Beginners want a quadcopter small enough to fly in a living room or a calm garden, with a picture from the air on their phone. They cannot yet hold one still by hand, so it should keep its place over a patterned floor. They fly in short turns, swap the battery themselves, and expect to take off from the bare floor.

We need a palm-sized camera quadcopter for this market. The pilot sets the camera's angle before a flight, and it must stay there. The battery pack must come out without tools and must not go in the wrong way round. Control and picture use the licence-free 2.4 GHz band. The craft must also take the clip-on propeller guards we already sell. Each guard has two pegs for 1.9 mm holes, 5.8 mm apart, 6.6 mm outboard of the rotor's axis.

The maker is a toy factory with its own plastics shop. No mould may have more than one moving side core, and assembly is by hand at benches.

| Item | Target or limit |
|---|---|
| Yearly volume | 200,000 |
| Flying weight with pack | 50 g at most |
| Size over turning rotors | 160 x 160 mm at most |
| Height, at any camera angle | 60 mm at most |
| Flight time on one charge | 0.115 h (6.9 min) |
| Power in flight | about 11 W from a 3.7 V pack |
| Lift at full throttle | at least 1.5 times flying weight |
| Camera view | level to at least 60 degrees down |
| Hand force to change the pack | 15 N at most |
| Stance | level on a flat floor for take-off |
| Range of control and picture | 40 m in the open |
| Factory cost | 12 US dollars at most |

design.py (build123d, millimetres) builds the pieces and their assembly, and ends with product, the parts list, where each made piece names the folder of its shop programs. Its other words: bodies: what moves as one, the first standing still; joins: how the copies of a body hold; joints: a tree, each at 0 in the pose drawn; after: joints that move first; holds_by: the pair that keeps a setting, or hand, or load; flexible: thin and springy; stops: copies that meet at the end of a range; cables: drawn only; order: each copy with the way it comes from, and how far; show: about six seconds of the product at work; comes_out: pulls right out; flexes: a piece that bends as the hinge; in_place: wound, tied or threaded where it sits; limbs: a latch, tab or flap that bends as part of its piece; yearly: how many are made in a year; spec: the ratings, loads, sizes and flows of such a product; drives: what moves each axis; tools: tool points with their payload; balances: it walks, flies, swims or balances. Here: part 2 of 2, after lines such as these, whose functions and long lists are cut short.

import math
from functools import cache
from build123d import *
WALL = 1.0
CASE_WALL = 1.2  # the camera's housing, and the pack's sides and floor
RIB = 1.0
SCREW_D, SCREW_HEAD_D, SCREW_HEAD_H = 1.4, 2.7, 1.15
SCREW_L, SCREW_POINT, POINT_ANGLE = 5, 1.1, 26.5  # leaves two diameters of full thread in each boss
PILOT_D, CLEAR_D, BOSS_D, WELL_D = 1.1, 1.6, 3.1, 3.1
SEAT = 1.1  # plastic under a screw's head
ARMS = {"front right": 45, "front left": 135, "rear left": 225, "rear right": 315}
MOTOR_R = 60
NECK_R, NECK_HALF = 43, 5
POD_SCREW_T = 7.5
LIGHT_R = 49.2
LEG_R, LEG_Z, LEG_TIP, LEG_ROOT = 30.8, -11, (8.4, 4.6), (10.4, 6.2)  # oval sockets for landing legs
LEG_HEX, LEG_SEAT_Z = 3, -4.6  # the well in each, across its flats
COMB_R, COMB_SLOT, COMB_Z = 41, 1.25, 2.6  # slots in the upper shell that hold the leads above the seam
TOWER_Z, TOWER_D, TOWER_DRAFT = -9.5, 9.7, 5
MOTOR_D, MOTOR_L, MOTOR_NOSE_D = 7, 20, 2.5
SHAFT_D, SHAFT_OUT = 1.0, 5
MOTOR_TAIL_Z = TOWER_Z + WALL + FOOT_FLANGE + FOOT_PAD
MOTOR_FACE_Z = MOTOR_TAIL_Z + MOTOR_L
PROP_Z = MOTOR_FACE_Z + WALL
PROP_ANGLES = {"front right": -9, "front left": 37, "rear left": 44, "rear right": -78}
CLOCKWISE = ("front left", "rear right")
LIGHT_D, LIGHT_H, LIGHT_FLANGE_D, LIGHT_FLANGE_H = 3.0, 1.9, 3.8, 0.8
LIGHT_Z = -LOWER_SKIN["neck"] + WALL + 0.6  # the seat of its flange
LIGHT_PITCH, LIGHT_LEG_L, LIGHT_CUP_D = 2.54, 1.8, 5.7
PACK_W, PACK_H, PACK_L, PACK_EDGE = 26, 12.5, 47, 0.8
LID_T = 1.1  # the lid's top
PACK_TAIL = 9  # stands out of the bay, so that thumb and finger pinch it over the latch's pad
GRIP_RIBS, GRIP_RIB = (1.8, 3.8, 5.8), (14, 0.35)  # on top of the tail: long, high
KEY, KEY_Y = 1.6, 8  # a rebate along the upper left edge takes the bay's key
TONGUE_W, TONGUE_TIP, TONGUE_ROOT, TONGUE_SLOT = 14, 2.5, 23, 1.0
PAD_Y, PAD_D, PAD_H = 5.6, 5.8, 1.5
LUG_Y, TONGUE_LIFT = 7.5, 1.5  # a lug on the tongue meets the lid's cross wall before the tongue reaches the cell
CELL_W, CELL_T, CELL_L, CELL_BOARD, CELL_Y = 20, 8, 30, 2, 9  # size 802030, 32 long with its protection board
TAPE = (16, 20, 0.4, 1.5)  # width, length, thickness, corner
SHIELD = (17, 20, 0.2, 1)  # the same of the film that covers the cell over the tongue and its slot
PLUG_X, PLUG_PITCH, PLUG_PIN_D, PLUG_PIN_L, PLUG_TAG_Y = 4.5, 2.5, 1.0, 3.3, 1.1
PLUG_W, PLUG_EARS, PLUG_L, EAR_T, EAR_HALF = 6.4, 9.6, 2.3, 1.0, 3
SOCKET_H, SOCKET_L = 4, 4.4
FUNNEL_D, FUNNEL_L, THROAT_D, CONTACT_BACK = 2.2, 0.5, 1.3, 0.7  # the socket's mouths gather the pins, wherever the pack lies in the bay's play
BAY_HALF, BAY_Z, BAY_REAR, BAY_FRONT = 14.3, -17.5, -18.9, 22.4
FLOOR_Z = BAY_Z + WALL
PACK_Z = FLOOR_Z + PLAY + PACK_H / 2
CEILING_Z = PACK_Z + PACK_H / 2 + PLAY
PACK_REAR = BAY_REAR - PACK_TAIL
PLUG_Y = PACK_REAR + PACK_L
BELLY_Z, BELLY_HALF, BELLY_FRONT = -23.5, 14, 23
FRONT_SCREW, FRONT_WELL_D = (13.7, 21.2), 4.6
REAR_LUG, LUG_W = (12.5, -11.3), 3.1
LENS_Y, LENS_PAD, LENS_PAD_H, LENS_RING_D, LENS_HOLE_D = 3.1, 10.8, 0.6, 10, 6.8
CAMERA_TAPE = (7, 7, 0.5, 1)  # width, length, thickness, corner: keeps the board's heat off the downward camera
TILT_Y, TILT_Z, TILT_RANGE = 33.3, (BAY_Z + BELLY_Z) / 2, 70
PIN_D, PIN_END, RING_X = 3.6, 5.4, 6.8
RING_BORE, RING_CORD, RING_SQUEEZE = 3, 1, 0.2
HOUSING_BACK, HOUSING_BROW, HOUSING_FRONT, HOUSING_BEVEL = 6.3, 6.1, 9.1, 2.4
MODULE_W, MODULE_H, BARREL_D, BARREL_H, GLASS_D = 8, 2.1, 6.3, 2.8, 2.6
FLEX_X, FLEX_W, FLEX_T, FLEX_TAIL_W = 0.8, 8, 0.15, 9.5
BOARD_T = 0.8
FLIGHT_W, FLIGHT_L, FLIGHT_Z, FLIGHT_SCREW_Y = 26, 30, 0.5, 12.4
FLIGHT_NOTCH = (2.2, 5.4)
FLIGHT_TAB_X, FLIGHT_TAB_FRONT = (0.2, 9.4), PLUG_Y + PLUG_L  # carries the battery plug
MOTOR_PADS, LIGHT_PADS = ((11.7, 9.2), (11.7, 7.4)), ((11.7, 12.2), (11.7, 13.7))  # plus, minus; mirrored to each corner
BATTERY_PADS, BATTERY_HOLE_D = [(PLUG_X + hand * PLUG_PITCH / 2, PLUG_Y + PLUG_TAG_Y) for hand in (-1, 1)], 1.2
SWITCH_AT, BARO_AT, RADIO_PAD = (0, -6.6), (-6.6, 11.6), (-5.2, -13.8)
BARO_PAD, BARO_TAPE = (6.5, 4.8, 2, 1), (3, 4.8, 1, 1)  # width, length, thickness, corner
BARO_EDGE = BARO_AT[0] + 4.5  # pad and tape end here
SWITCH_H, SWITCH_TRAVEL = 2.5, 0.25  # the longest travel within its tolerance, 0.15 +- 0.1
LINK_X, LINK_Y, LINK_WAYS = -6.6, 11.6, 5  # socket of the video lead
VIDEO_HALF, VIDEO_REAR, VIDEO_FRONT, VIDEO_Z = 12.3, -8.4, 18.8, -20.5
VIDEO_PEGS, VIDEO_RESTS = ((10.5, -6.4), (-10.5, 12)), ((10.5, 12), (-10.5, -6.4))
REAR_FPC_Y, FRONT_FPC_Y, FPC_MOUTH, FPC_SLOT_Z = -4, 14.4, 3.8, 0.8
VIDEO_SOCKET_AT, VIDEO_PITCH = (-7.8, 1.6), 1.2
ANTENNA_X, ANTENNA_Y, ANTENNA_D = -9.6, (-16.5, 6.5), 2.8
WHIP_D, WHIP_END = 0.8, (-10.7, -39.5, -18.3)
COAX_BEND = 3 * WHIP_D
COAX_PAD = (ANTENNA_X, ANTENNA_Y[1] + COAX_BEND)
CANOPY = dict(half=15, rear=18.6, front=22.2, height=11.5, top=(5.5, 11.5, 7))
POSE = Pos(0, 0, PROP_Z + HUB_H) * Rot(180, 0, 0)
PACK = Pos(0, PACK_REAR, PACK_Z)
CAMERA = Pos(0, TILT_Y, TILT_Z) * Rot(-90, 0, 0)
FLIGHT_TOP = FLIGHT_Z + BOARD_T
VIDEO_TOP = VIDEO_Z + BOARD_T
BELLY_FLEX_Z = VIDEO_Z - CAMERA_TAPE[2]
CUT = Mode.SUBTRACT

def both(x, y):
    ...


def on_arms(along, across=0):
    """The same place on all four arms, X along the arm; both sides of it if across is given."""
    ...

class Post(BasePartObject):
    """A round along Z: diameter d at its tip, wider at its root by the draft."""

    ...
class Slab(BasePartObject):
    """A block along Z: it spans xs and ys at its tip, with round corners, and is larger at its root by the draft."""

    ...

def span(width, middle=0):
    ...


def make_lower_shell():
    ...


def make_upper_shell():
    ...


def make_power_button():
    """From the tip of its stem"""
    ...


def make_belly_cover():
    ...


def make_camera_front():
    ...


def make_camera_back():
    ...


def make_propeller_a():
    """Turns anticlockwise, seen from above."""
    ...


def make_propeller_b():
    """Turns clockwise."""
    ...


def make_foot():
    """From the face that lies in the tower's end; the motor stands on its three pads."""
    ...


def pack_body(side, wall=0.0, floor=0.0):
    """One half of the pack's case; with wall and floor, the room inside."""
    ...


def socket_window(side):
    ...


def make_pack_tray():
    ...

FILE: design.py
def key_rebate(wall=0.0):
    """What the bay's key takes from the lid's upper left edge; with wall, the step behind it."""
    xs, ys, end = (-PACK_W, KEY + wall - PACK_W / 2), (KEY_Y - wall, PACK_L + 1), PACK_H / 2 - KEY - wall
    return Slab(xs, ys, PACK_H / 2 + 0.5, end, mode=Mode.PRIVATE)


@cache
def pack_lid_outside():
    top = PACK_H / 2
    with BuildPart() as lid:
        add(pack_body(1))
        add(key_rebate(), mode=CUT)
        for y in GRIP_RIBS:
            Slab(span(GRIP_RIB[0]), span(0.6, y), top, top + GRIP_RIB[1], draft=30)
    return lid.part


def pack_lid_room():
    with BuildPart() as room:
        add(pack_body(1, CASE_WALL, LID_T))
        add(socket_window(1))
        add(key_rebate(LID_T), mode=CUT)
        Slab(span(10), span(RIB, CELL_Y - RIB - 0.2), PACK_H / 2, 0, mode=CUT)  # cross wall behind the cell
    return room.part


def make_pack_lid():
    with BuildPart() as lid:
        add(pack_lid_outside())
        add(pack_lid_room(), mode=CUT)
    return lid.part


def die_cut(width, length, thickness, corner):
    with BuildPart() as pad:
        with BuildSketch():
            RectangleRounded(width, length, corner)
        extrude(amount=thickness)
    return pad.part


def make_cell_tape():
    """Double-sided foam tape"""
    return die_cut(*TAPE)


def make_cell_shield():
    """Self-adhesive PET film"""
    return die_cut(*SHIELD)


def make_camera_tape():
    """Double-sided foam tape"""
    return die_cut(*CAMERA_TAPE)


def make_barometer_tape():
    """Double-sided foam tape beside the sensor, as high as it"""
    return die_cut(*BARO_TAPE)


def make_barometer_pad():
    """Open-cell foam that keeps the rotors' wash off the sensor"""
    return die_cut(*BARO_PAD)


# Boards


def make_flight_board():
    with BuildPart() as board:
        with BuildSketch() as outline:
            Rectangle(FLIGHT_W, FLIGHT_L)
            with Locations((FLIGHT_TAB_X[0], 0)):
                Rectangle(FLIGHT_TAB_X[1] - FLIGHT_TAB_X[0], FLIGHT_TAB_FRONT, align=Align.MIN)
            fillet(outline.vertices(), 1)
            with Locations(*BATTERY_PADS):
                Circle(BATTERY_HOLE_D / 2, mode=CUT)
            with Locations(*both(FLIGHT_W / 2, 0)):
                RectangleRounded(2 * FLIGHT_NOTCH[0], FLIGHT_NOTCH[1], 0.6, mode=CUT)
            with Locations([(0, y) for y in span(2 * FLIGHT_SCREW_Y)]):
                Circle(CLEAR_D / 2, mode=CUT)
        extrude(amount=BOARD_T)
    return board.part


def make_video_board():
    with BuildPart() as board:
        with BuildSketch():
            with Locations((0, (VIDEO_REAR + VIDEO_FRONT) / 2)):
                RectangleRounded(2 * VIDEO_HALF, VIDEO_FRONT - VIDEO_REAR, 1)
            with Locations(*VIDEO_PEGS):
                Circle(CLEAR_D / 2, mode=CUT)
        extrude(amount=BOARD_T)
    return board.part


# Bought parts


def make_screw():
    with BuildPart() as screw:
        Cylinder(SCREW_HEAD_D / 2, SCREW_HEAD_H, align=(Align.CENTER, Align.CENTER, Align.MIN))
        fillet(screw.edges().sort_by(Axis.Z)[-1], 0.55)
        Post(SCREW_D, 0, SCREW_POINT - SCREW_L, draft=0)
        Post(0.3, SCREW_POINT - SCREW_L, -SCREW_L, draft=POINT_ANGLE)
        with PolarLocations(0, 2, angular_range=180):  # cross recess
            Slab(span(1.0), span(0.25), SCREW_HEAD_H, 0.45, draft=12, mode=CUT)
    return screw.part


def make_motor_can():
    """From its front face; the shaft points to +Z."""
    with BuildPart() as can:
        Post(MOTOR_D, 0, -MOTOR_L, draft=0)
        fillet(can.edges().group_by(Axis.Z)[-1], 0.4)
        Post(MOTOR_NOSE_D, 0, 0.5, draft=0)
        Post(MOTOR_D - 1, -MOTOR_L, 0.4 - MOTOR_L, draft=0, mode=CUT)  # the brush cap lies inside the rim
        Post(SHAFT_D + 0.06, 0.5, 2 - MOTOR_L, draft=0, mode=CUT)
    return can.part


def make_motor_shaft():
    with BuildPart() as shaft:
        Post(SHAFT_D, 3 - MOTOR_L, SHAFT_OUT, draft=0)
        chamfer(shaft.edges().group_by(Axis.Z)[-1], 0.1)
    return shaft.part


def make_light():
    """A 3 mm LED with a low lens, from the seat of its flange; its legs are cut short."""
    with BuildPart() as light:
        Post(LIGHT_D, 0, LIGHT_H, draft=0)
        fillet(light.edges().sort_by(Axis.Z)[-1], 1.1)
        Post(LIGHT_FLANGE_D, 0, -LIGHT_FLANGE_H, draft=0)
        for y in span(LIGHT_PITCH):
            Slab(span(0.45), span(0.45, y), -LIGHT_FLANGE_H, -LIGHT_FLANGE_H - LIGHT_LEG_L, draft=0)
    return light.part


def make_friction_ring():
    with BuildPart() as ring:
        Torus((RING_BORE + RING_CORD) / 2, RING_CORD / 2)
    return ring.part


def make_camera_module():
    """From its back; it looks along +Z."""
    with BuildPart() as module:
        Slab(span(MODULE_W), span(MODULE_W), 0, MODULE_H, corner=0.4, draft=0)
        Post(BARREL_D, MODULE_H, MODULE_H + BARREL_H, draft=0)
        chamfer(module.edges().group_by(Axis.Z)[-1], 0.2)
        Post(GLASS_D, MODULE_H + BARREL_H, MODULE_H + BARREL_H - 0.8, draft=0, mode=CUT)
    return module.part


def make_camera_lens():
    with BuildPart() as lens:
        Post(GLASS_D, MODULE_H + BARREL_H - 0.8, MODULE_H + BARREL_H - 0.2, draft=0)
        fillet(lens.edges().sort_by(Axis.Z)[-1], 0.5)
    return lens.part


def flex(corners, radius, tail):
    """A flex whose middle line runs through these (y, z), with a wider tail where it enters its socket."""
    with BuildPart() as band:
        with BuildSketch(Plane.YZ.offset(FLEX_X)):
            with BuildLine():
                FilletPolyline(*corners, radius=radius)
                offset(amount=FLEX_T / 2, side=Side.BOTH)
            make_face()
        extrude(amount=FLEX_W / 2, both=True)
        Slab(span(FLEX_TAIL_W, FLEX_X), tail, VIDEO_TOP + FPC_SLOT_Z - 0.15, VIDEO_TOP + FPC_SLOT_Z + 0.15, draft=0)
    return band.part


def make_nose_flex():
    slot, back = VIDEO_TOP + FPC_SLOT_Z, TILT_Y + HOUSING_BROW - MODULE_H - FLEX_T / 2
    loop, fold = BELLY_FRONT + 0.5, TILT_Y - 3.5  # the fold inside the housing gives the slack for the tilt
    corners = [(FRONT_FPC_Y + 1.5, slot), (loop, slot), (loop, BELLY_Z - 0.2), (loop + 2.8, BELLY_Z - 0.2), (loop + 2.8, TILT_Z),
               (fold, TILT_Z), (fold, TILT_Z - 3.4), (back, TILT_Z - 3.4), (back, TILT_Z + 3.5)]
    return flex(corners, 1.3, (FRONT_FPC_Y + 1, FRONT_FPC_Y + FPC_MOUTH + 0.8))


def make_belly_flex():
    slot, under, turn = VIDEO_TOP + FPC_SLOT_Z, BELLY_FLEX_Z - FLEX_T / 2, VIDEO_REAR - 1.1
    corners = [(REAR_FPC_Y - 1.5, slot), (turn, slot), (turn, under), (LENS_Y + MODULE_W / 2 - 0.2, under)]
    return flex(corners, 1, (REAR_FPC_Y - FPC_MOUTH - 0.5, REAR_FPC_Y - 1))


def make_flex_socket():
    """18 ways at 0.5; its mouth faces -Y."""
    with BuildPart() as socket:
        Slab(span(13), (-FPC_MOUTH, 0.7), 0, 2, draft=0)
        Slab(span(14.5), (-FPC_MOUTH, 1 - FPC_MOUTH), 0, 2, draft=0)
        Slab(span(FLEX_TAIL_W + 0.1), (-FPC_MOUTH, -1), FPC_SLOT_Z - 0.13, FPC_SLOT_Z + 0.13, draft=0, mode=CUT)
    return socket.part


def make_link_socket():
    """JST SH, side entry; its mouth faces -Y."""
    with BuildPart() as socket:
        Slab(span(LINK_WAYS + 2), (-2.6, 1.7), 0, 2.9, draft=0)
        Slab(span(LINK_WAYS + 0.6), (-2.6, 0.9), 0.5, 2.4, draft=0, mode=CUT)
        Slab(span(2), (-2.6, 0.9), 2.4, 2.6, draft=0, mode=CUT)  # keyway
    return socket.part


def make_link_plug():
    with BuildPart() as plug:
        Slab(span(LINK_WAYS + 0.64), (-2.6, 0.9), 0.5, 2.4, draft=0)
        Slab(span(2), (-2.6, 0.9), 2.4, 2.6, draft=0)
        Slab(span(LINK_WAYS + 1.6), (-4.1, -2.6), 0.3, 2.7, draft=0)
    return plug.part


def make_video_socket():
    """Molex Pico-EZmate: its plug is pressed in from above, and the wires leave toward +Y."""
    with BuildPart() as socket:
        Slab(span(7.8), (-2, 2.5), 0, 1.4, draft=0)
        Slab(span(6.6), (-1.4, 1.7), 0.4, 1.4, draft=0, mode=CUT)
        Slab(span(5.8), (1.7, 2.5), 0.4, 1.4, draft=0, mode=CUT)
    return socket.part


def make_video_plug():
    with BuildPart() as plug:
        Slab(span(6.64), (-1.4, 1.7), 0.4, 1.55, draft=0)
        Slab(span(5.8), (1.7, 2.8), 0.4, 1.55, draft=0)
    return plug.part


def make_switch_body():
    with BuildPart() as body:
        Slab(span(4.2), span(3.2), 0, 1.6, draft=0)
        with GridLocations(4.2, 2.15, 2, 2):
            Slab(span(0.6), span(0.55), 0, 0.3, draft=0)
        Post(2.3, 1.6, 0.9, draft=0, mode=CUT)
    return body.part


def make_switch_plunger():
    with BuildPart() as plunger:
        Post(2.2, 0.9 + SWITCH_TRAVEL, SWITCH_H, draft=0)
    return plunger.part


def make_antenna_sleeve():
    with BuildPart() as sleeve:
        Post(ANTENNA_D, *ANTENNA_Y, draft=0)
        fillet(sleeve.edges().filter_by(GeomType.CIRCLE), 0.6)
    return sleeve.part


def make_antenna_whip():
    """The cable's core without its braid, led out at the tail and bent up, off the ground."""
    with BuildPart() as whip:
        with BuildLine() as path:
            Spline((ANTENNA_X, ANTENNA_Y[0], BELLY_Z), (ANTENNA_X - 1, -29, BELLY_Z + 1.4), WHIP_END, tangents=((0, -1, 0), (0.1, -1, 0.5)))
        with BuildSketch(Plane(path.line @ 0, z_dir=path.line % 0)):
            Circle(WHIP_D / 2)
        sweep()
    return whip.part


def make_cell():
    """A pouch cell, from the middle of its rear end."""
    with BuildPart() as cell:
        Slab(span(CELL_W), (0, CELL_L), -CELL_T / 2, CELL_T / 2, draft=0)
        fillet(cell.edges().filter_by(Axis.Y), 1.8)
        fillet(cell.faces().sort_by(Axis.Y)[0].edges(), 0.7)
    return cell.part


def make_cell_protection():
    with BuildPart() as board:
        Slab(span(CELL_W - 1.5), (CELL_L, CELL_L + CELL_BOARD), -1.8, 1.8, draft=0)
        fillet(board.faces().sort_by(Axis.Y)[-1].edges(), 0.5)
    return board.part


def make_pack_contact():
    """A sleeve with a solder tag, from the socket's mouth."""
    with BuildPart() as contact:
        with BuildSketch(Plane.XZ.offset(CONTACT_BACK)):
            Rectangle(1.6, 1.6)
            Circle(PLUG_PIN_D / 2, mode=CUT)
        extrude(amount=SOCKET_L - CONTACT_BACK)
        Slab(span(1.6), (-SOCKET_L, 0.6 - SOCKET_L), 0.8, SOCKET_H / 2 + 0.8, draft=0)
    return contact.part


def make_pack_socket():
    with BuildPart() as socket:
        Slab(span(PLUG_W), (-SOCKET_L, 0), -SOCKET_H / 2, SOCKET_H / 2, draft=0)
        Slab(span(PLUG_EARS), (-CASE_WALL - EAR_T - 0.05, -CASE_WALL - 0.05), -SOCKET_H / 2, SOCKET_H / 2, draft=0)
        with Locations(*both(PLUG_PITCH / 2, 0)):
            add(make_pack_contact(), mode=CUT)
            Cylinder(THROAT_D / 2, 2 * SOCKET_L, rotation=(90, 0, 0), mode=CUT)
            Cone(FUNNEL_D / 2, THROAT_D / 2, FUNNEL_L, rotation=(90, 0, 0), align=(Align.CENTER, Align.CENTER, Align.MIN), mode=CUT)
    return socket.part


def make_plug_pin():
    """It points to -Y from the plug's face, and its tag stands up through the flight board."""
    with BuildPart() as pin:
        with BuildLine() as path:
            FilletPolyline((0, -PLUG_PIN_L, 0), (0, PLUG_TAG_Y, 0), (0, PLUG_TAG_Y, FLIGHT_TOP + 0.6 - PACK_Z), radius=0.8)
        with BuildSketch(Plane(path.line @ 0, z_dir=path.line % 0)):
            Circle(PLUG_PIN_D / 2)
        sweep()
        chamfer(pin.edges().sort_by(Axis.Y)[0], 0.2)
    return pin.part


def make_battery_plug():
    """It hangs under the flight board; the chamfers of its foot lead it in behind the bay's lips."""
    with BuildPart() as plug:
        Slab(span(PLUG_W), (0, PLUG_L), -EAR_HALF, FLIGHT_Z - PACK_Z, draft=0)
        Slab(span(PLUG_EARS), (PLUG_L - EAR_T, PLUG_L), -EAR_HALF, EAR_HALF, draft=0)
        chamfer(plug.edges().group_by(Axis.Z)[0], 0.35)
        with Locations(*both(PLUG_PITCH / 2, 0)):
            add(make_plug_pin(), mode=CUT)
    return plug.part


# Places

UPSIDE_DOWN = Rot(180, 0, 0)
MOTORS = [place * Pos(0, 0, MOTOR_FACE_Z) for place in on_arms(MOTOR_R)]
PROPS = {name: Pos(place.position) * Pos(0, 0, PROP_Z) * Rot(0, 0, PROP_ANGLES[name]) for name, place in zip(ARMS, on_arms(MOTOR_R))}
CELL_Z = PACK_H / 2 - LID_T - TAPE[2] - CELL_T / 2
CELL = PACK * Pos(0, CELL_Y, CELL_Z)
PLUG = Pos(PLUG_X, PLUG_Y, PACK_Z)
POLES = [PLUG * Pos(x, 0) for x in span(PLUG_PITCH)]
SWITCH = Pos(*SWITCH_AT, FLIGHT_TOP)
LINK = Pos(LINK_X, LINK_Y, FLIGHT_Z) * UPSIDE_DOWN
VIDEO_SOCKET = Pos(*VIDEO_SOCKET_AT, VIDEO_TOP)
MODULES = [CAMERA * Pos(0, 0, HOUSING_BROW - MODULE_H), Pos(0, LENS_Y, BELLY_FLEX_Z - FLEX_T) * UPSIDE_DOWN]
FLEX_SOCKETS = [Pos(FLEX_X, FRONT_FPC_Y, VIDEO_TOP) * Rot(0, 0, 180), Pos(FLEX_X, REAR_FPC_Y, VIDEO_TOP)]
SCREWS = ([Pos(0, y, FLIGHT_Z) for y in span(2 * FLIGHT_SCREW_Y)]
          + [place * Pos(0, 0, -SEAT) for place in on_arms(MOTOR_R, POD_SCREW_T)] + [place * Pos(0, 0, LEG_SEAT_Z) for place in on_arms(LEG_R)]
          + [Pos(x, y, BAY_Z - SEAT) for x, y in both(*FRONT_SCREW)] + [Pos(*both(*REAR_LUG)[1], BELLY_Z)])

if __name__ == "__main__":
    can, shaft, foot, light = make_motor_can(), make_motor_shaft(), make_foot(), make_light()
    propeller_a, propeller_b = make_propeller_a(), make_propeller_b()
    module, lens, ring, flex_socket = make_camera_module(), make_camera_lens(), make_friction_ring(), make_flex_socket()
    pin, contact, screw = make_plug_pin(), make_pack_contact(), make_screw()
    assembly = Compound(children=[
        POSE * make_lower_shell(),  # Lower shell-1
        POSE * make_upper_shell(),  # Upper shell-1
        POSE * make_belly_cover(),  # Belly cover-1
        *[POSE * place * can for place in MOTORS],  # Motor can
        *[POSE * place * shaft for place in MOTORS],  # Motor shaft
        *[POSE * PROPS[name] * propeller_a for name in ARMS if name not in CLOCKWISE],  # Propeller A
        *[POSE * PROPS[name] * propeller_b for name in CLOCKWISE],  # Propeller B
        *[POSE * place * Pos(0, 0, TOWER_Z + WALL) * foot for place in on_arms(MOTOR_R)],  # Foot
        *[POSE * place * Pos(0, 0, LIGHT_Z) * UPSIDE_DOWN * light for place in on_arms(LIGHT_R)],  # Light
        POSE * Pos(0, 0, FLIGHT_Z) * make_flight_board(),  # Flight board-1
        POSE * Pos(BARO_EDGE - BARO_TAPE[0] / 2, BARO_AT[1], FLIGHT_TOP) * make_barometer_tape(),  # Barometer tape-1
        POSE * Pos(BARO_EDGE - BARO_PAD[0] / 2, BARO_AT[1], FLIGHT_TOP + BARO_TAPE[2]) * make_barometer_pad(),  # Barometer pad-1
        POSE * SWITCH * make_switch_body(),  # Switch body-1
        POSE * SWITCH * make_switch_plunger(),  # Switch plunger-1
        POSE * SWITCH * Pos(0, 0, SWITCH_H) * make_power_button(),  # Power button-1
        POSE * LINK * make_link_socket(),  # Video lead socket-1
        POSE * LINK * make_link_plug(),  # Video lead plug-1
        POSE * Pos(0, 0, VIDEO_Z) * make_video_board(),  # Video board-1
        POSE * VIDEO_SOCKET * make_video_socket(),  # Video board socket-1
        POSE * VIDEO_SOCKET * make_video_plug(),  # Video board plug-1
        POSE * Pos(0, LENS_Y, BELLY_FLEX_Z) * make_camera_tape(),  # Camera tape-1
        *[POSE * place * flex_socket for place in FLEX_SOCKETS],  # Flex socket
        *[POSE * place * module for place in MODULES],  # Camera module
        *[POSE * place * lens for place in MODULES],  # Camera lens
        POSE * make_nose_flex(),  # Nose flex-1
        POSE * make_belly_flex(),  # Belly flex-1
        POSE * CAMERA * make_camera_front(),  # Camera front-1
        POSE * CAMERA * make_camera_back(),  # Camera back-1
        *[POSE * CAMERA * Pos(x, 0) * Rot(0, 90, 0) * ring for x in span(2 * RING_X)],  # Friction ring
        POSE * Pos(ANTENNA_X, 0, BELLY_Z) * Rot(-90, 0, 0) * make_antenna_sleeve(),  # Antenna sleeve-1
        POSE * make_antenna_whip(),  # Antenna whip-1
        POSE * PLUG * make_battery_plug(),  # Battery plug-1
        *[POSE * place * pin for place in POLES],  # Plug pin
        POSE * PACK * make_pack_tray(),  # Pack tray-1
        POSE * PACK * make_pack_lid(),  # Pack lid-1
        POSE * CELL * make_cell(),  # Cell-1
        POSE * CELL * make_cell_protection(),  # Cell protection-1
        POSE * CELL * Pos(0, CELL_L / 2, CELL_T / 2) * make_cell_tape(),  # Cell tape-1
        POSE * CELL * Pos(0, SHIELD[1] / 2, -CELL_T / 2 - SHIELD[2]) * make_cell_shield(),  # Cell shield-1
        POSE * PLUG * make_pack_socket(),  # Pack socket-1
        *[POSE * place * contact for place in POLES],  # Pack contact
        *[POSE * place * UPSIDE_DOWN * screw for place in SCREWS],  # Screw
    ])


def at(x, y, z):
    """A point of the craft, in the product's frame."""
    return [round(v, 3) for v in (POSE * Pos(x, y, z)).position]


def way(x, y, z):
    return [x, -y, -z]


def copies(name, count):
    return [f"{name}-{k + 1}" for k in range(count)]


def lead(d, finish, points, body="airframe"):
    """A wire through these points of the craft, smooth at each."""
    points = [Vector(p) for p in points]
    steps = [(b - a).normalized() for a, b in zip(points, points[1:])]
    headings = [(a + b).normalized() for a, b in zip(steps[:1] + steps, steps + steps[-1:])]
    return {"d": d, "finish": finish, "through": [[body, at(*p), way(*(round(v, 3) for v in h))] for p, h in zip(points, headings)]}


def arm_leads(angle, colours):
    """The motor's pair and the light's pair of one arm: through the light's cup and the combs, past the leg's boss on opposite sides, and up into the board's corner."""
    sx, sy = (math.copysign(1, f(math.radians(angle))) for f in (math.cos, math.sin))
    on_arm = lambda r, t, z: tuple(Vector(r, -t * sx * sy, z).rotate(Axis.Z, angle))
    rise = lambda x, y: [(sx * (x + 2), sy * (y + 1.2), -1.6), (sx * (x + 0.2), sy * (y + 0.1), -0.6), (sx * x, sy * y, FLIGHT_Z)]
    beside, high = (BOSS_D + COMB_SLOT) / 2 + 0.05, COMB_Z - 0.6
    leads = []
    for off, pad, colour in zip((-0.3, 0.3), MOTOR_PADS, colours):
        run = [(MOTOR_R - 0.4, 2 * off, MOTOR_TAIL_Z + 0.4), (MOTOR_R - 2, off, MOTOR_TAIL_Z - 0.55), (MOTOR_R - 3.7, off, MOTOR_TAIL_Z - 0.45), (MOTOR_R - 4.6, off, MOTOR_TAIL_Z + 1.2),
               (MOTOR_R - 4.8, off, -0.6), (MOTOR_R - 7.2, off, high), (LIGHT_R, off, high), (NECK_R, off, high), (COMB_R - 1.5, off, high),
               (LEG_R + 1.5, beside + off, high), (LEG_R - 1.5, beside + off, high), (23, 3.2 + off, -0.2)]
        leads.append(lead(0.6, colour, [on_arm(*p) for p in run] + rise(*pad)))
    for t, off, pad, colour in zip(span(LIGHT_PITCH), (-0.2, 0.2), LIGHT_PADS[::-1], ("copper", "red")):
        leg_z = LIGHT_Z + LIGHT_FLANGE_H + LIGHT_LEG_L
        run = [(LIGHT_R, t, leg_z), (LIGHT_R - 0.7, t / 2, leg_z + 0.5), (LIGHT_R - 2, off, leg_z + 0.6), (NECK_R, off, leg_z + 0.6), (COMB_R - 1.5, off, leg_z + 0.6),
               (LEG_R + 1.5, off - beside, leg_z + 0.6), (LEG_R - 1.5, off - beside, leg_z + 0.6), (24, off - 1, -0.6)]
        leads.append(lead(0.35, colour, [on_arm(*p) for p in run] + rise(*pad)))
    return leads


def cell_leads():
    """From the protection board, over the tray's rib, to the socket's tags."""
    board_y, tag_y, top = PACK_REAR + CELL_Y + CELL_L + CELL_BOARD / 2, PLUG_Y - SOCKET_L + 0.3, PACK_Z + SOCKET_H / 2
    return [lead(1.2, colour, [(start, board_y, top + 0.6), ((start + x) / 2, (board_y + tag_y) / 2, top + 2), (x, tag_y, top + 1.1)], "pack")
            for start, x, colour in zip((-3, 8.5), span(PLUG_PITCH, PLUG_X), ("red pvc", "black pvc"))]


def video_leads():
    """Plugged at both ends. A loop in the root of the front left arm gives the slack for closing the shells and for laying the belly box beside the bay."""
    plug_end, drop, over = LINK_Y + 4.1, BAY_FRONT - 2.1, VIDEO_TOP + 1.4
    socket_x, socket_y = VIDEO_SOCKET_AT
    leads = []
    for k, colour in enumerate(("red pvc", "black pvc", "white pvc", "yellow pvc", "blue pvc")):
        place = k - LINK_WAYS // 2
        x, z, close = LINK_X + place, 0.5 * k - 1, socket_x - 0.1 + 0.55 * place
        loop = [(x, plug_end, FLIGHT_Z - 1.5), (x - 1.6, plug_end + 1.5, z), (-17, plug_end + 1.5, z), (-18.6, plug_end + 3.1, z), (-17, drop, z), (x - 2, drop, z)]
        down = [(x, drop, CEILING_Z), (close, drop, PACK_Z), (close, drop, FLOOR_Z), (close, drop - 1.9, over), (close, FRONT_FPC_Y, over), (close, VIDEO_PEGS[1][1] - 1.5, over),
                (socket_x + VIDEO_PITCH * place, socket_y + 4.5, over - 0.3), (socket_x + VIDEO_PITCH * place, socket_y + 2.8, over - 0.4)]
        leads.append(lead(0.5, colour, loop + down))
    return leads


def coax():
    """A quarter circle from the antenna's sleeve up into the video board."""
    turns = [math.radians(angle) for angle in (0, 30, 60, 90)]
    arc = [(ANTENNA_X, ANTENNA_Y[1] + COAX_BEND * math.sin(t), BELLY_Z + COAX_BEND * (1 - math.cos(t))) for t in turns]
    return lead(WHIP_D, "grey pvc", [*arc, (*COAX_PAD, VIDEO_Z)])


UP, DOWN, FORWARD, REARWARD = way(0, 0, 1), way(0, 0, -1), way(0, 1, 0), way(0, -1, 0)
SHELL_FINISH = "#34363a plastic"
MOTOR = {"bought": "coreless motor 7 x 20, shaft 1, 3.7 V, 42000 rpm unloaded, 0.9 ohm"}
CELL_UNIT = {"bought": "lithium polymer pouch cell 802030, 3.7 V, 400 mAh, 25 C, with protection board and thermistor"}
CAMERA_UNIT = {"bought": "camera module 8 x 8, VGA, 2.8 V, fixed focus"}
SWITCH_UNIT = {"bought": "tactile switch PTS810, 4.2 x 3.2 x 2.5, surface mount, 1.6 N"}
ANTENNA_UNIT = {"bought": "sleeve dipole antenna 2.4 GHz, sleeve 2.8 x 23, on 0.8 coaxial cable"}
PLUG_UNIT = {"bought": "battery plug for boards, right angle, 2 poles, pitch 2.5, pins 1.0, 9 A"}
SOCKET_UNIT = {"bought": "battery socket with funnel mouths, 2 poles, pitch 2.5, pins 1.0, 9 A"}
ROTORS = dict(zip(ARMS, ("Propeller A-1", "Propeller B-1", "Propeller A-2", "Propeller B-2")))
PACK_COPIES = ["Pack tray-1", "Pack lid-1", "Cell-1", "Cell protection-1", "Cell tape-1", "Cell shield-1", "Pack socket-1", *copies("Pack contact", 2)]
BOARD_SCREWS, SHELL_SCREWS, COVER_SCREWS = (copies("Screw", len(SCREWS))[a:b] for a, b in ((0, 2), (2, 14), (14, 17)))
LATCH_LIFT = round(math.degrees(math.atan(TONGUE_LIFT / (TONGUE_ROOT - LUG_Y + RIB / 2))), 1)


def rotors(angle):
    return {f"{name} rotor": angle for name in ARMS}


def moulded(folder, material="ABS", finish=SHELL_FINISH):
    return {"folder": folder, "material": material, "finish": finish}


product = {
    "name": "Mini camera quadcopter",
    "yearly": 200000,
    "pieces": {
        "Lower shell": moulded("lower_shell"),
        "Upper shell": moulded("upper_shell"),
        "Belly cover": moulded("belly_cover"),
        "Camera front": moulded("camera_front"),
        "Camera back": moulded("camera_back"),
        "Propeller A": moulded("propeller_a", "PP", "#474a54 plastic"),
        "Propeller B": moulded("propeller_b", "PP", "#474a54 plastic"),
        "Foot": moulded("foot", "TPE", "#2c2d30 rubber"),
        "Power button": moulded("power_button"),
        "Pack tray": moulded("pack_tray"),
        "Pack lid": moulded("pack_lid"),
        "Cell tape": {"folder": "cell_tape", "material": "foam", "finish": "white foam"},
        "Cell shield": {"folder": "cell_shield", "material": "PET", "finish": "black plastic"},
        "Camera tape": {"folder": "camera_tape", "material": "foam", "finish": "white foam"},
        "Barometer tape": {"folder": "barometer_tape", "material": "foam", "finish": "white foam"},
        "Barometer pad": {"folder": "barometer_pad", "material": "foam", "finish": "black foam"},
        "Flight board": {"folder": "flight_board", "material": "FR4", "finish": "green"},
        "Video board": {"folder": "video_board", "material": "FR4", "finish": "green"},
        "Motor can": {**MOTOR, "material": "steel, nickel plated", "finish": "nickel", "grams": 3.31},
        "Motor shaft": {**MOTOR, "material": "stainless steel", "finish": "steel", "grams": 0.18},
        "Light": {"bought": "LED 3 mm, low lens, white, 20 mA", "material": "epoxy", "finish": "#e8e8e0 plastic", "grams": 0.04},
        "Switch body": {**SWITCH_UNIT, "material": "pa6", "finish": "steel", "grams": 0.05},
        "Switch plunger": {**SWITCH_UNIT, "material": "pom", "finish": "black plastic", "grams": 0.01},

        "Video lead socket": {"bought": "JST SH socket SM05B-SRSS-TB, 5 ways, 1 A", "material": "nylon, tinned brass", "finish": "ivory plastic", "grams": 0.08},
        "Video lead plug": {"bought": "JST SH plug SHR-05V-S, 5 ways, 1 A", "material": "nylon, tinned brass", "finish": "white plastic", "grams": 0.05},
        "Video board socket": {"bought": "Molex Pico-EZmate socket 78171-0005, 5 ways, 1.5 A", "material": "LCP, gilded bronze", "finish": "ivory plastic", "grams": 0.05},
        "Video board plug": {"bought": "Molex Pico-EZmate plug 78172-0005, 5 ways, 1.5 A", "material": "LCP, gilded bronze", "finish": "black plastic", "grams": 0.04},
        "Flex socket": {"bought": "FPC connector TE 1-1734839-8, 18 ways, pitch 0.5", "material": "LCP, tinned bronze", "finish": "ivory plastic", "grams": 0.15},
        "Camera module": {**CAMERA_UNIT, "material": "PC, silicon", "finish": "#2c2d30 plastic", "grams": 0.25},
        "Camera lens": {**CAMERA_UNIT, "material": "glass", "finish": "#16241f plastic", "grams": 0.01},
        "Nose flex": {"bought": "camera flex cable, 18 ways, pitch 0.5, 40 long", "material": "polyimide", "finish": "#d9921e plastic", "grams": 0.08, "flexible": True},
        "Belly flex": {"bought": "camera flex cable, 18 ways, pitch 0.5, 22 long", "material": "polyimide", "finish": "#d9921e plastic", "grams": 0.06, "flexible": True},
        "Friction ring": {"bought": "ORING 3x1"},
        "Antenna sleeve": {**ANTENNA_UNIT, "material": "brass tube in shrink sleeve", "finish": "black plastic", "grams": 0.35},
        "Antenna whip": {**ANTENNA_UNIT, "material": "copper wire in FEP", "finish": "#d8d6cf plastic", "grams": 0.04, "flexible": True},
        "Battery plug": {**PLUG_UNIT, "material": "nylon", "finish": "white plastic", "grams": 0.22},
        "Plug pin": {**PLUG_UNIT, "material": "brass", "finish": "gold", "grams": 0.05},
        "Pack socket": {**SOCKET_UNIT, "material": "nylon", "finish": "white plastic", "grams": 0.12},
        "Pack contact": {**SOCKET_UNIT, "material": "phosphor bronze", "finish": "gold", "grams": 0.05},
        "Cell": {**CELL_UNIT, "material": "foil pouch, lithium polymer", "finish": "silver foil", "grams": 9.0},
        "Cell protection": {**CELL_UNIT, "material": "circuit board under polyimide tape", "finish": "yellow tape", "grams": 0.5},
        "Screw": {"bought": f"TAPPING {SCREW_D}x{SCREW_L}", "finish": "nickel"},
    },
    "bodies": {
        "airframe": ["Lower shell-1"],
        **{f"{name} rotor": [f"Motor shaft-{k + 1}", prop] for k, (name, prop) in enumerate(ROTORS.items())},
        "camera": ["Camera front-1", "Camera back-1", "Camera module-1", "Camera lens-1"],
        "pack": PACK_COPIES,
        "button": ["Power button-1", "Switch plunger-1"],
    },
    "joins": [
        *[[prop, f"Motor shaft-{k + 1}", "press"] for k, prop in enumerate(ROTORS.values())],
        *[[can, "Upper shell-1", "press"] for can in copies("Motor can", 4)],
        *[[light, "Upper shell-1", "press"] for light in copies("Light", 4)],
        *[[pin, "Flight board-1", "solder"] for pin in copies("Plug pin", 2)],
        ["Switch body-1", "Flight board-1", "solder"],
        ["Video lead socket-1", "Flight board-1", "solder"],
        ["Video board socket-1", "Video board-1", "solder"],
        # friction locks that pull apart again
        ["Video lead plug-1", "Video lead socket-1", "press"],
        ["Video board plug-1", "Video board socket-1", "press"],
        ["Barometer tape-1", "Flight board-1", "glue"],
        ["Barometer pad-1", "Barometer tape-1", "glue"],
        *[[socket, "Video board-1", "solder"] for socket in copies("Flex socket", 2)],
        # each flex slips in without force and the socket's slider locks it
        ["Nose flex-1", "Flex socket-1", "press"],
        ["Belly flex-1", "Flex socket-2", "press"],
        ["Nose flex-1", "Camera module-1", "glue"],
        ["Belly flex-1", "Camera module-2", "glue"],
        ["Antenna sleeve-1", "Belly cover-1", "glue"],
        ["Camera tape-1", "Video board-1", "glue"],
        ["Belly flex-1", "Camera tape-1", "glue"],
        ["Camera module-1", "Camera front-1", "press"],
        ["Camera front-1", "Camera back-1", "press"],
        ["Cell tape-1", "Pack lid-1", "glue"],
        ["Cell-1", "Cell tape-1", "glue"],
        ["Cell shield-1", "Cell-1", "glue"],
        ["Cell protection-1", "Cell-1", "glue"],  # taped to the pouch's end, as sold
        ["Pack tray-1", "Pack lid-1", "weld"],
    ],
    "joints": [
        *[{"name": f"{name} rotor", "type": "hinge", "on": "airframe", "moves": f"{name} rotor", "at": at(*place.position), "axis": UP if "A" in prop else DOWN}
          for (name, prop), place in zip(ROTORS.items(), MOTORS)],
        {"name": "camera tilt", "type": "hinge", "on": "airframe", "moves": "camera", "at": at(0, TILT_Y, TILT_Z), "axis": way(-1, 0, 0), "range": [0, TILT_RANGE],
         "holds_by": ["Friction ring-1", "Camera front-1"], "flexes": "Nose flex-1"},
        # the pinch that takes the pack by its tail presses the pad, with about 5 N, and lifts the catch out of the bay's floor
        {"name": "pack", "type": "slide", "on": "airframe", "moves": "pack", "at": at(0, 0, PACK_Z), "axis": REARWARD, "range": [0, PACK_L - PACK_TAIL + 4], "comes_out": True,
         "after": {"latch": LATCH_LIFT}, "holds_by": ["Pack tray-1", "Lower shell-1"]},
        {"name": "power button", "type": "slide", "on": "airframe", "moves": "button", "at": at(*SWITCH_AT, CANOPY["height"]), "axis": DOWN, "range": [0, SWITCH_TRAVEL]},
    ],
    "limbs": [{"name": "latch", "of": "Pack tray-1", "at": at(0, PACK_REAR + TONGUE_ROOT, PACK_Z + (CASE_WALL - PACK_H) / 2), "axis": way(-1, 0, 0), "range": [0, LATCH_LIFT],
               "box": [[-TONGUE_W / 2 - 0.5, TONGUE_TIP - 0.5, -PACK_H / 2 - PAD_H - 0.5], [TONGUE_W / 2 + 0.5, TONGUE_ROOT, 0.5 - TONGUE_LIFT]]}],
    "stops": [
        {"joint": "camera tilt", "at": 0, "between": ["Camera front-1", "Belly cover-1"]},
        {"joint": "camera tilt", "at": TILT_RANGE, "between": ["Camera front-1", "Belly cover-1"]},
        {"joint": "pack", "at": 0, "between": ["Pack socket-1", "Battery plug-1"]},
    ],
    # 0.84 mN m an ampere. With its propeller, at hover: 16,500 rpm, 0.8 mN m, 1 A at two thirds duty; at full throttle: 22,500 rpm, 1.45 mN m, 1.8 A, 27 g of thrust.
    "drives": [{"joint": f"{name} rotor", "by": [f"Motor can-{k + 1}", f"Motor shaft-{k + 1}"], "rated": 0.001, "peak": 0.002, "speed": 135000, "brake": False} for k, name in enumerate(ARMS)],
    "tools": [{"on": "Camera front-1", "at": at(0, TILT_Y + HOUSING_FRONT, TILT_Z), "payload_kg": 0}],
    "balances": True,
    # Rails: VBAT 3.7 V from the cell, through the pack's socket to the plug J1 on the flight board: 3 A at hover, 7.6 A at full throttle (cell 10 A, plug 9 A).
    #   All of it returns through the shunt R7. The controller ramps the duty so as to stay under 8 A in all and 2.4 A in one motor,
    #   which it tells apart by pulsing them in turn, and cuts all four when one draws stall current for 0.2 s.
    #   It lands the craft before the motors would get less than 3.1 V at full throttle.
    #   +3V0, 60 mA, from U5 of the flight board: controller, gyro, barometer and radio.
    #   +5V, 230 mA, from its boost converter U6, which works down to 2 V in: the video board.
    #   +3V3, 300 mA, from the step-down converter U2 of the video board, which the flight controller switches on: Wi-Fi chip.
    #   +2V8, 60 mA, from U3 behind it: cameras.
    # Motors M1 to M4: 1.8 A each, switched low by Q1 to Q4 (5 A) with flywheel diodes D1 to D4; one pair in each arm. No brakes, no encoders.
    # Lights D5 to D8: 7 mA each from VBAT, through a resistor into a controller pin; one fine pair in each arm.
    # Gyro, barometer and power switch sit on the flight board. Video lead, 5 ways, from its J2 to J3 of the video board: +5V, ground, two serial lines, enable.
    # Cameras: one flex each to J1 and J2 of the video board. Wi-Fi antenna: coaxial cable to J4. Control antenna: a wire under the canopy.
    # Stop: the radio's stop command pulls the four gates low, as their resistors do when the controller is off; pulling the pack cuts all.
    # The pack is charged outside, through its socket; its protection board is the fuse against a short.
    "cables": [
        *[cable for name, angle in ARMS.items() for cable in arm_leads(angle, ("red pvc", "blue pvc") if "B" in ROTORS[name] else ("white pvc", "black pvc"))],
        *cell_leads(),
        *video_leads(),
        coax(),
        lead(0.6, "white pvc", [(*RADIO_PAD, FLIGHT_TOP), (*RADIO_PAD, FLIGHT_TOP + 1.2), (-6, -10.5, 5.2), (-7, -3, 6.4), (-6.8, 5, 6.4), (-5, 13, 6)]),
    ],
    "order": [
        {"put": ["Upper shell-1"]},
        {"put": ["Power button-1"], "from": DOWN, "travel": 20},
        {"group": "flight controller", "steps": [
            {"put": ["Flight board-1"]},
            {"put": ["Switch body-1", "Switch plunger-1"], "from": UP, "travel": 10},
            {"put": ["Video lead socket-1"], "from": DOWN, "travel": 10},
            {"put": ["Battery plug-1", *copies("Plug pin", 2)], "from": DOWN, "travel": 10},
            {"put": ["Barometer tape-1"], "from": UP, "travel": 10},
            {"put": ["Barometer pad-1"], "from": UP, "travel": 10},
            {"put": ["Video lead plug-1"], "from": FORWARD, "travel": 10}]},
        {"put": ["@flight controller"], "from": DOWN, "travel": 20},
        {"put": BOARD_SCREWS, "from": DOWN, "travel": 15},
        *[{"put": [f"Motor can-{k}", f"Motor shaft-{k}"], "from": DOWN, "travel": 30} for k in range(1, 5)],
        # Each motor's pair is drawn over the can's rim into the cup's slot and the combs, and the light goes in on top of it.
        # All pairs are then soldered into the board's plated holes from the open side; no wire is fixed to the lower half.
        {"put": copies("Light", 4), "from": DOWN, "travel": 10},
        {"group": "lower half", "steps": [
            {"put": ["Lower shell-1"]},
            {"put": copies("Foot", 4), "from": UP, "travel": 15}]},
        {"put": ["@lower half"], "from": DOWN, "travel": 20},  # the video lead's free plug goes through the slot in the bay's floor
        {"put": SHELL_SCREWS, "from": DOWN, "travel": 15},
        {"group": "belly box", "steps": [
            {"put": ["Belly cover-1"]},
            {"put": ["Antenna sleeve-1", "Antenna whip-1"], "from": UP, "travel": 12},
            {"put": ["Friction ring-1"], "from": [1, 0, 0], "travel": 4},
            {"put": ["Friction ring-2"], "from": [-1, 0, 0], "travel": 4},
            {"put": ["Camera back-1"], "path": [way(0, -3.6, 0), way(0, 0, -15)]},
            {"group": "video unit", "steps": [
                {"put": ["Video board-1"]},
                {"put": [*copies("Flex socket", 2), "Video board socket-1"], "from": UP, "travel": 10},
                {"put": ["Camera tape-1"], "from": DOWN, "travel": 10},
                {"put": ["Belly flex-1"], "from": REARWARD, "travel": 20},
                {"put": ["Camera module-2", "Camera lens-2"], "from": DOWN, "travel": 10}]},
            {"put": ["@video unit"], "from": UP, "travel": 15},  # the coaxial cable's core and braid stand up through it, and are soldered on top
            {"put": ["Nose flex-1"], "in_place": "threaded"},
            {"group": "nose camera", "steps": [
                {"put": ["Camera front-1"]},
                {"put": ["Camera module-1", "Camera lens-1"], "from": REARWARD, "travel": 15}]},
            {"put": ["@nose camera"], "from": FORWARD, "travel": 15},
            {"put": ["Video board plug-1"], "from": UP, "travel": 10}]},  # with the open box beside the bay
        {"put": ["@belly box"], "from": DOWN, "travel": 15},
        {"put": COVER_SCREWS, "from": DOWN, "travel": 15},
        {"put": list(ROTORS.values()), "from": UP, "travel": 12},
        {"group": "battery pack", "steps": [
            {"put": ["Pack lid-1"]},
            {"put": ["Cell tape-1"], "from": DOWN, "travel": 10},
            {"put": ["Cell-1", "Cell protection-1"], "from": DOWN, "travel": 15},
            {"put": ["Cell shield-1"], "from": DOWN, "travel": 10},
            {"put": ["Pack socket-1", *copies("Pack contact", 2)], "from": DOWN, "travel": 10},
            {"put": ["Pack tray-1"], "from": DOWN, "travel": 12}]},
        {"put": ["@battery pack"], "from": REARWARD, "travel": PACK_L},
    ],
    "show": [
        {"move": {"power button": SWITCH_TRAVEL}, "seconds": 0.3},
        {"light": True, "move": {"power button": 0}, "seconds": 0.3},
        {"light": True, "move": rotors(720), "seconds": 1.4, "steady": True},
        {"light": True, "move": {"camera tilt": TILT_RANGE, **rotors(2160)}, "seconds": 2, "steady": True},
        {"light": True, "move": {"camera tilt": 0, **rotors(3600)}, "seconds": 2, "steady": True},
    ],
    "spec": {"grams": 50, "volts": 3.7, "watts": 11, "run_hours": 0.115},
}
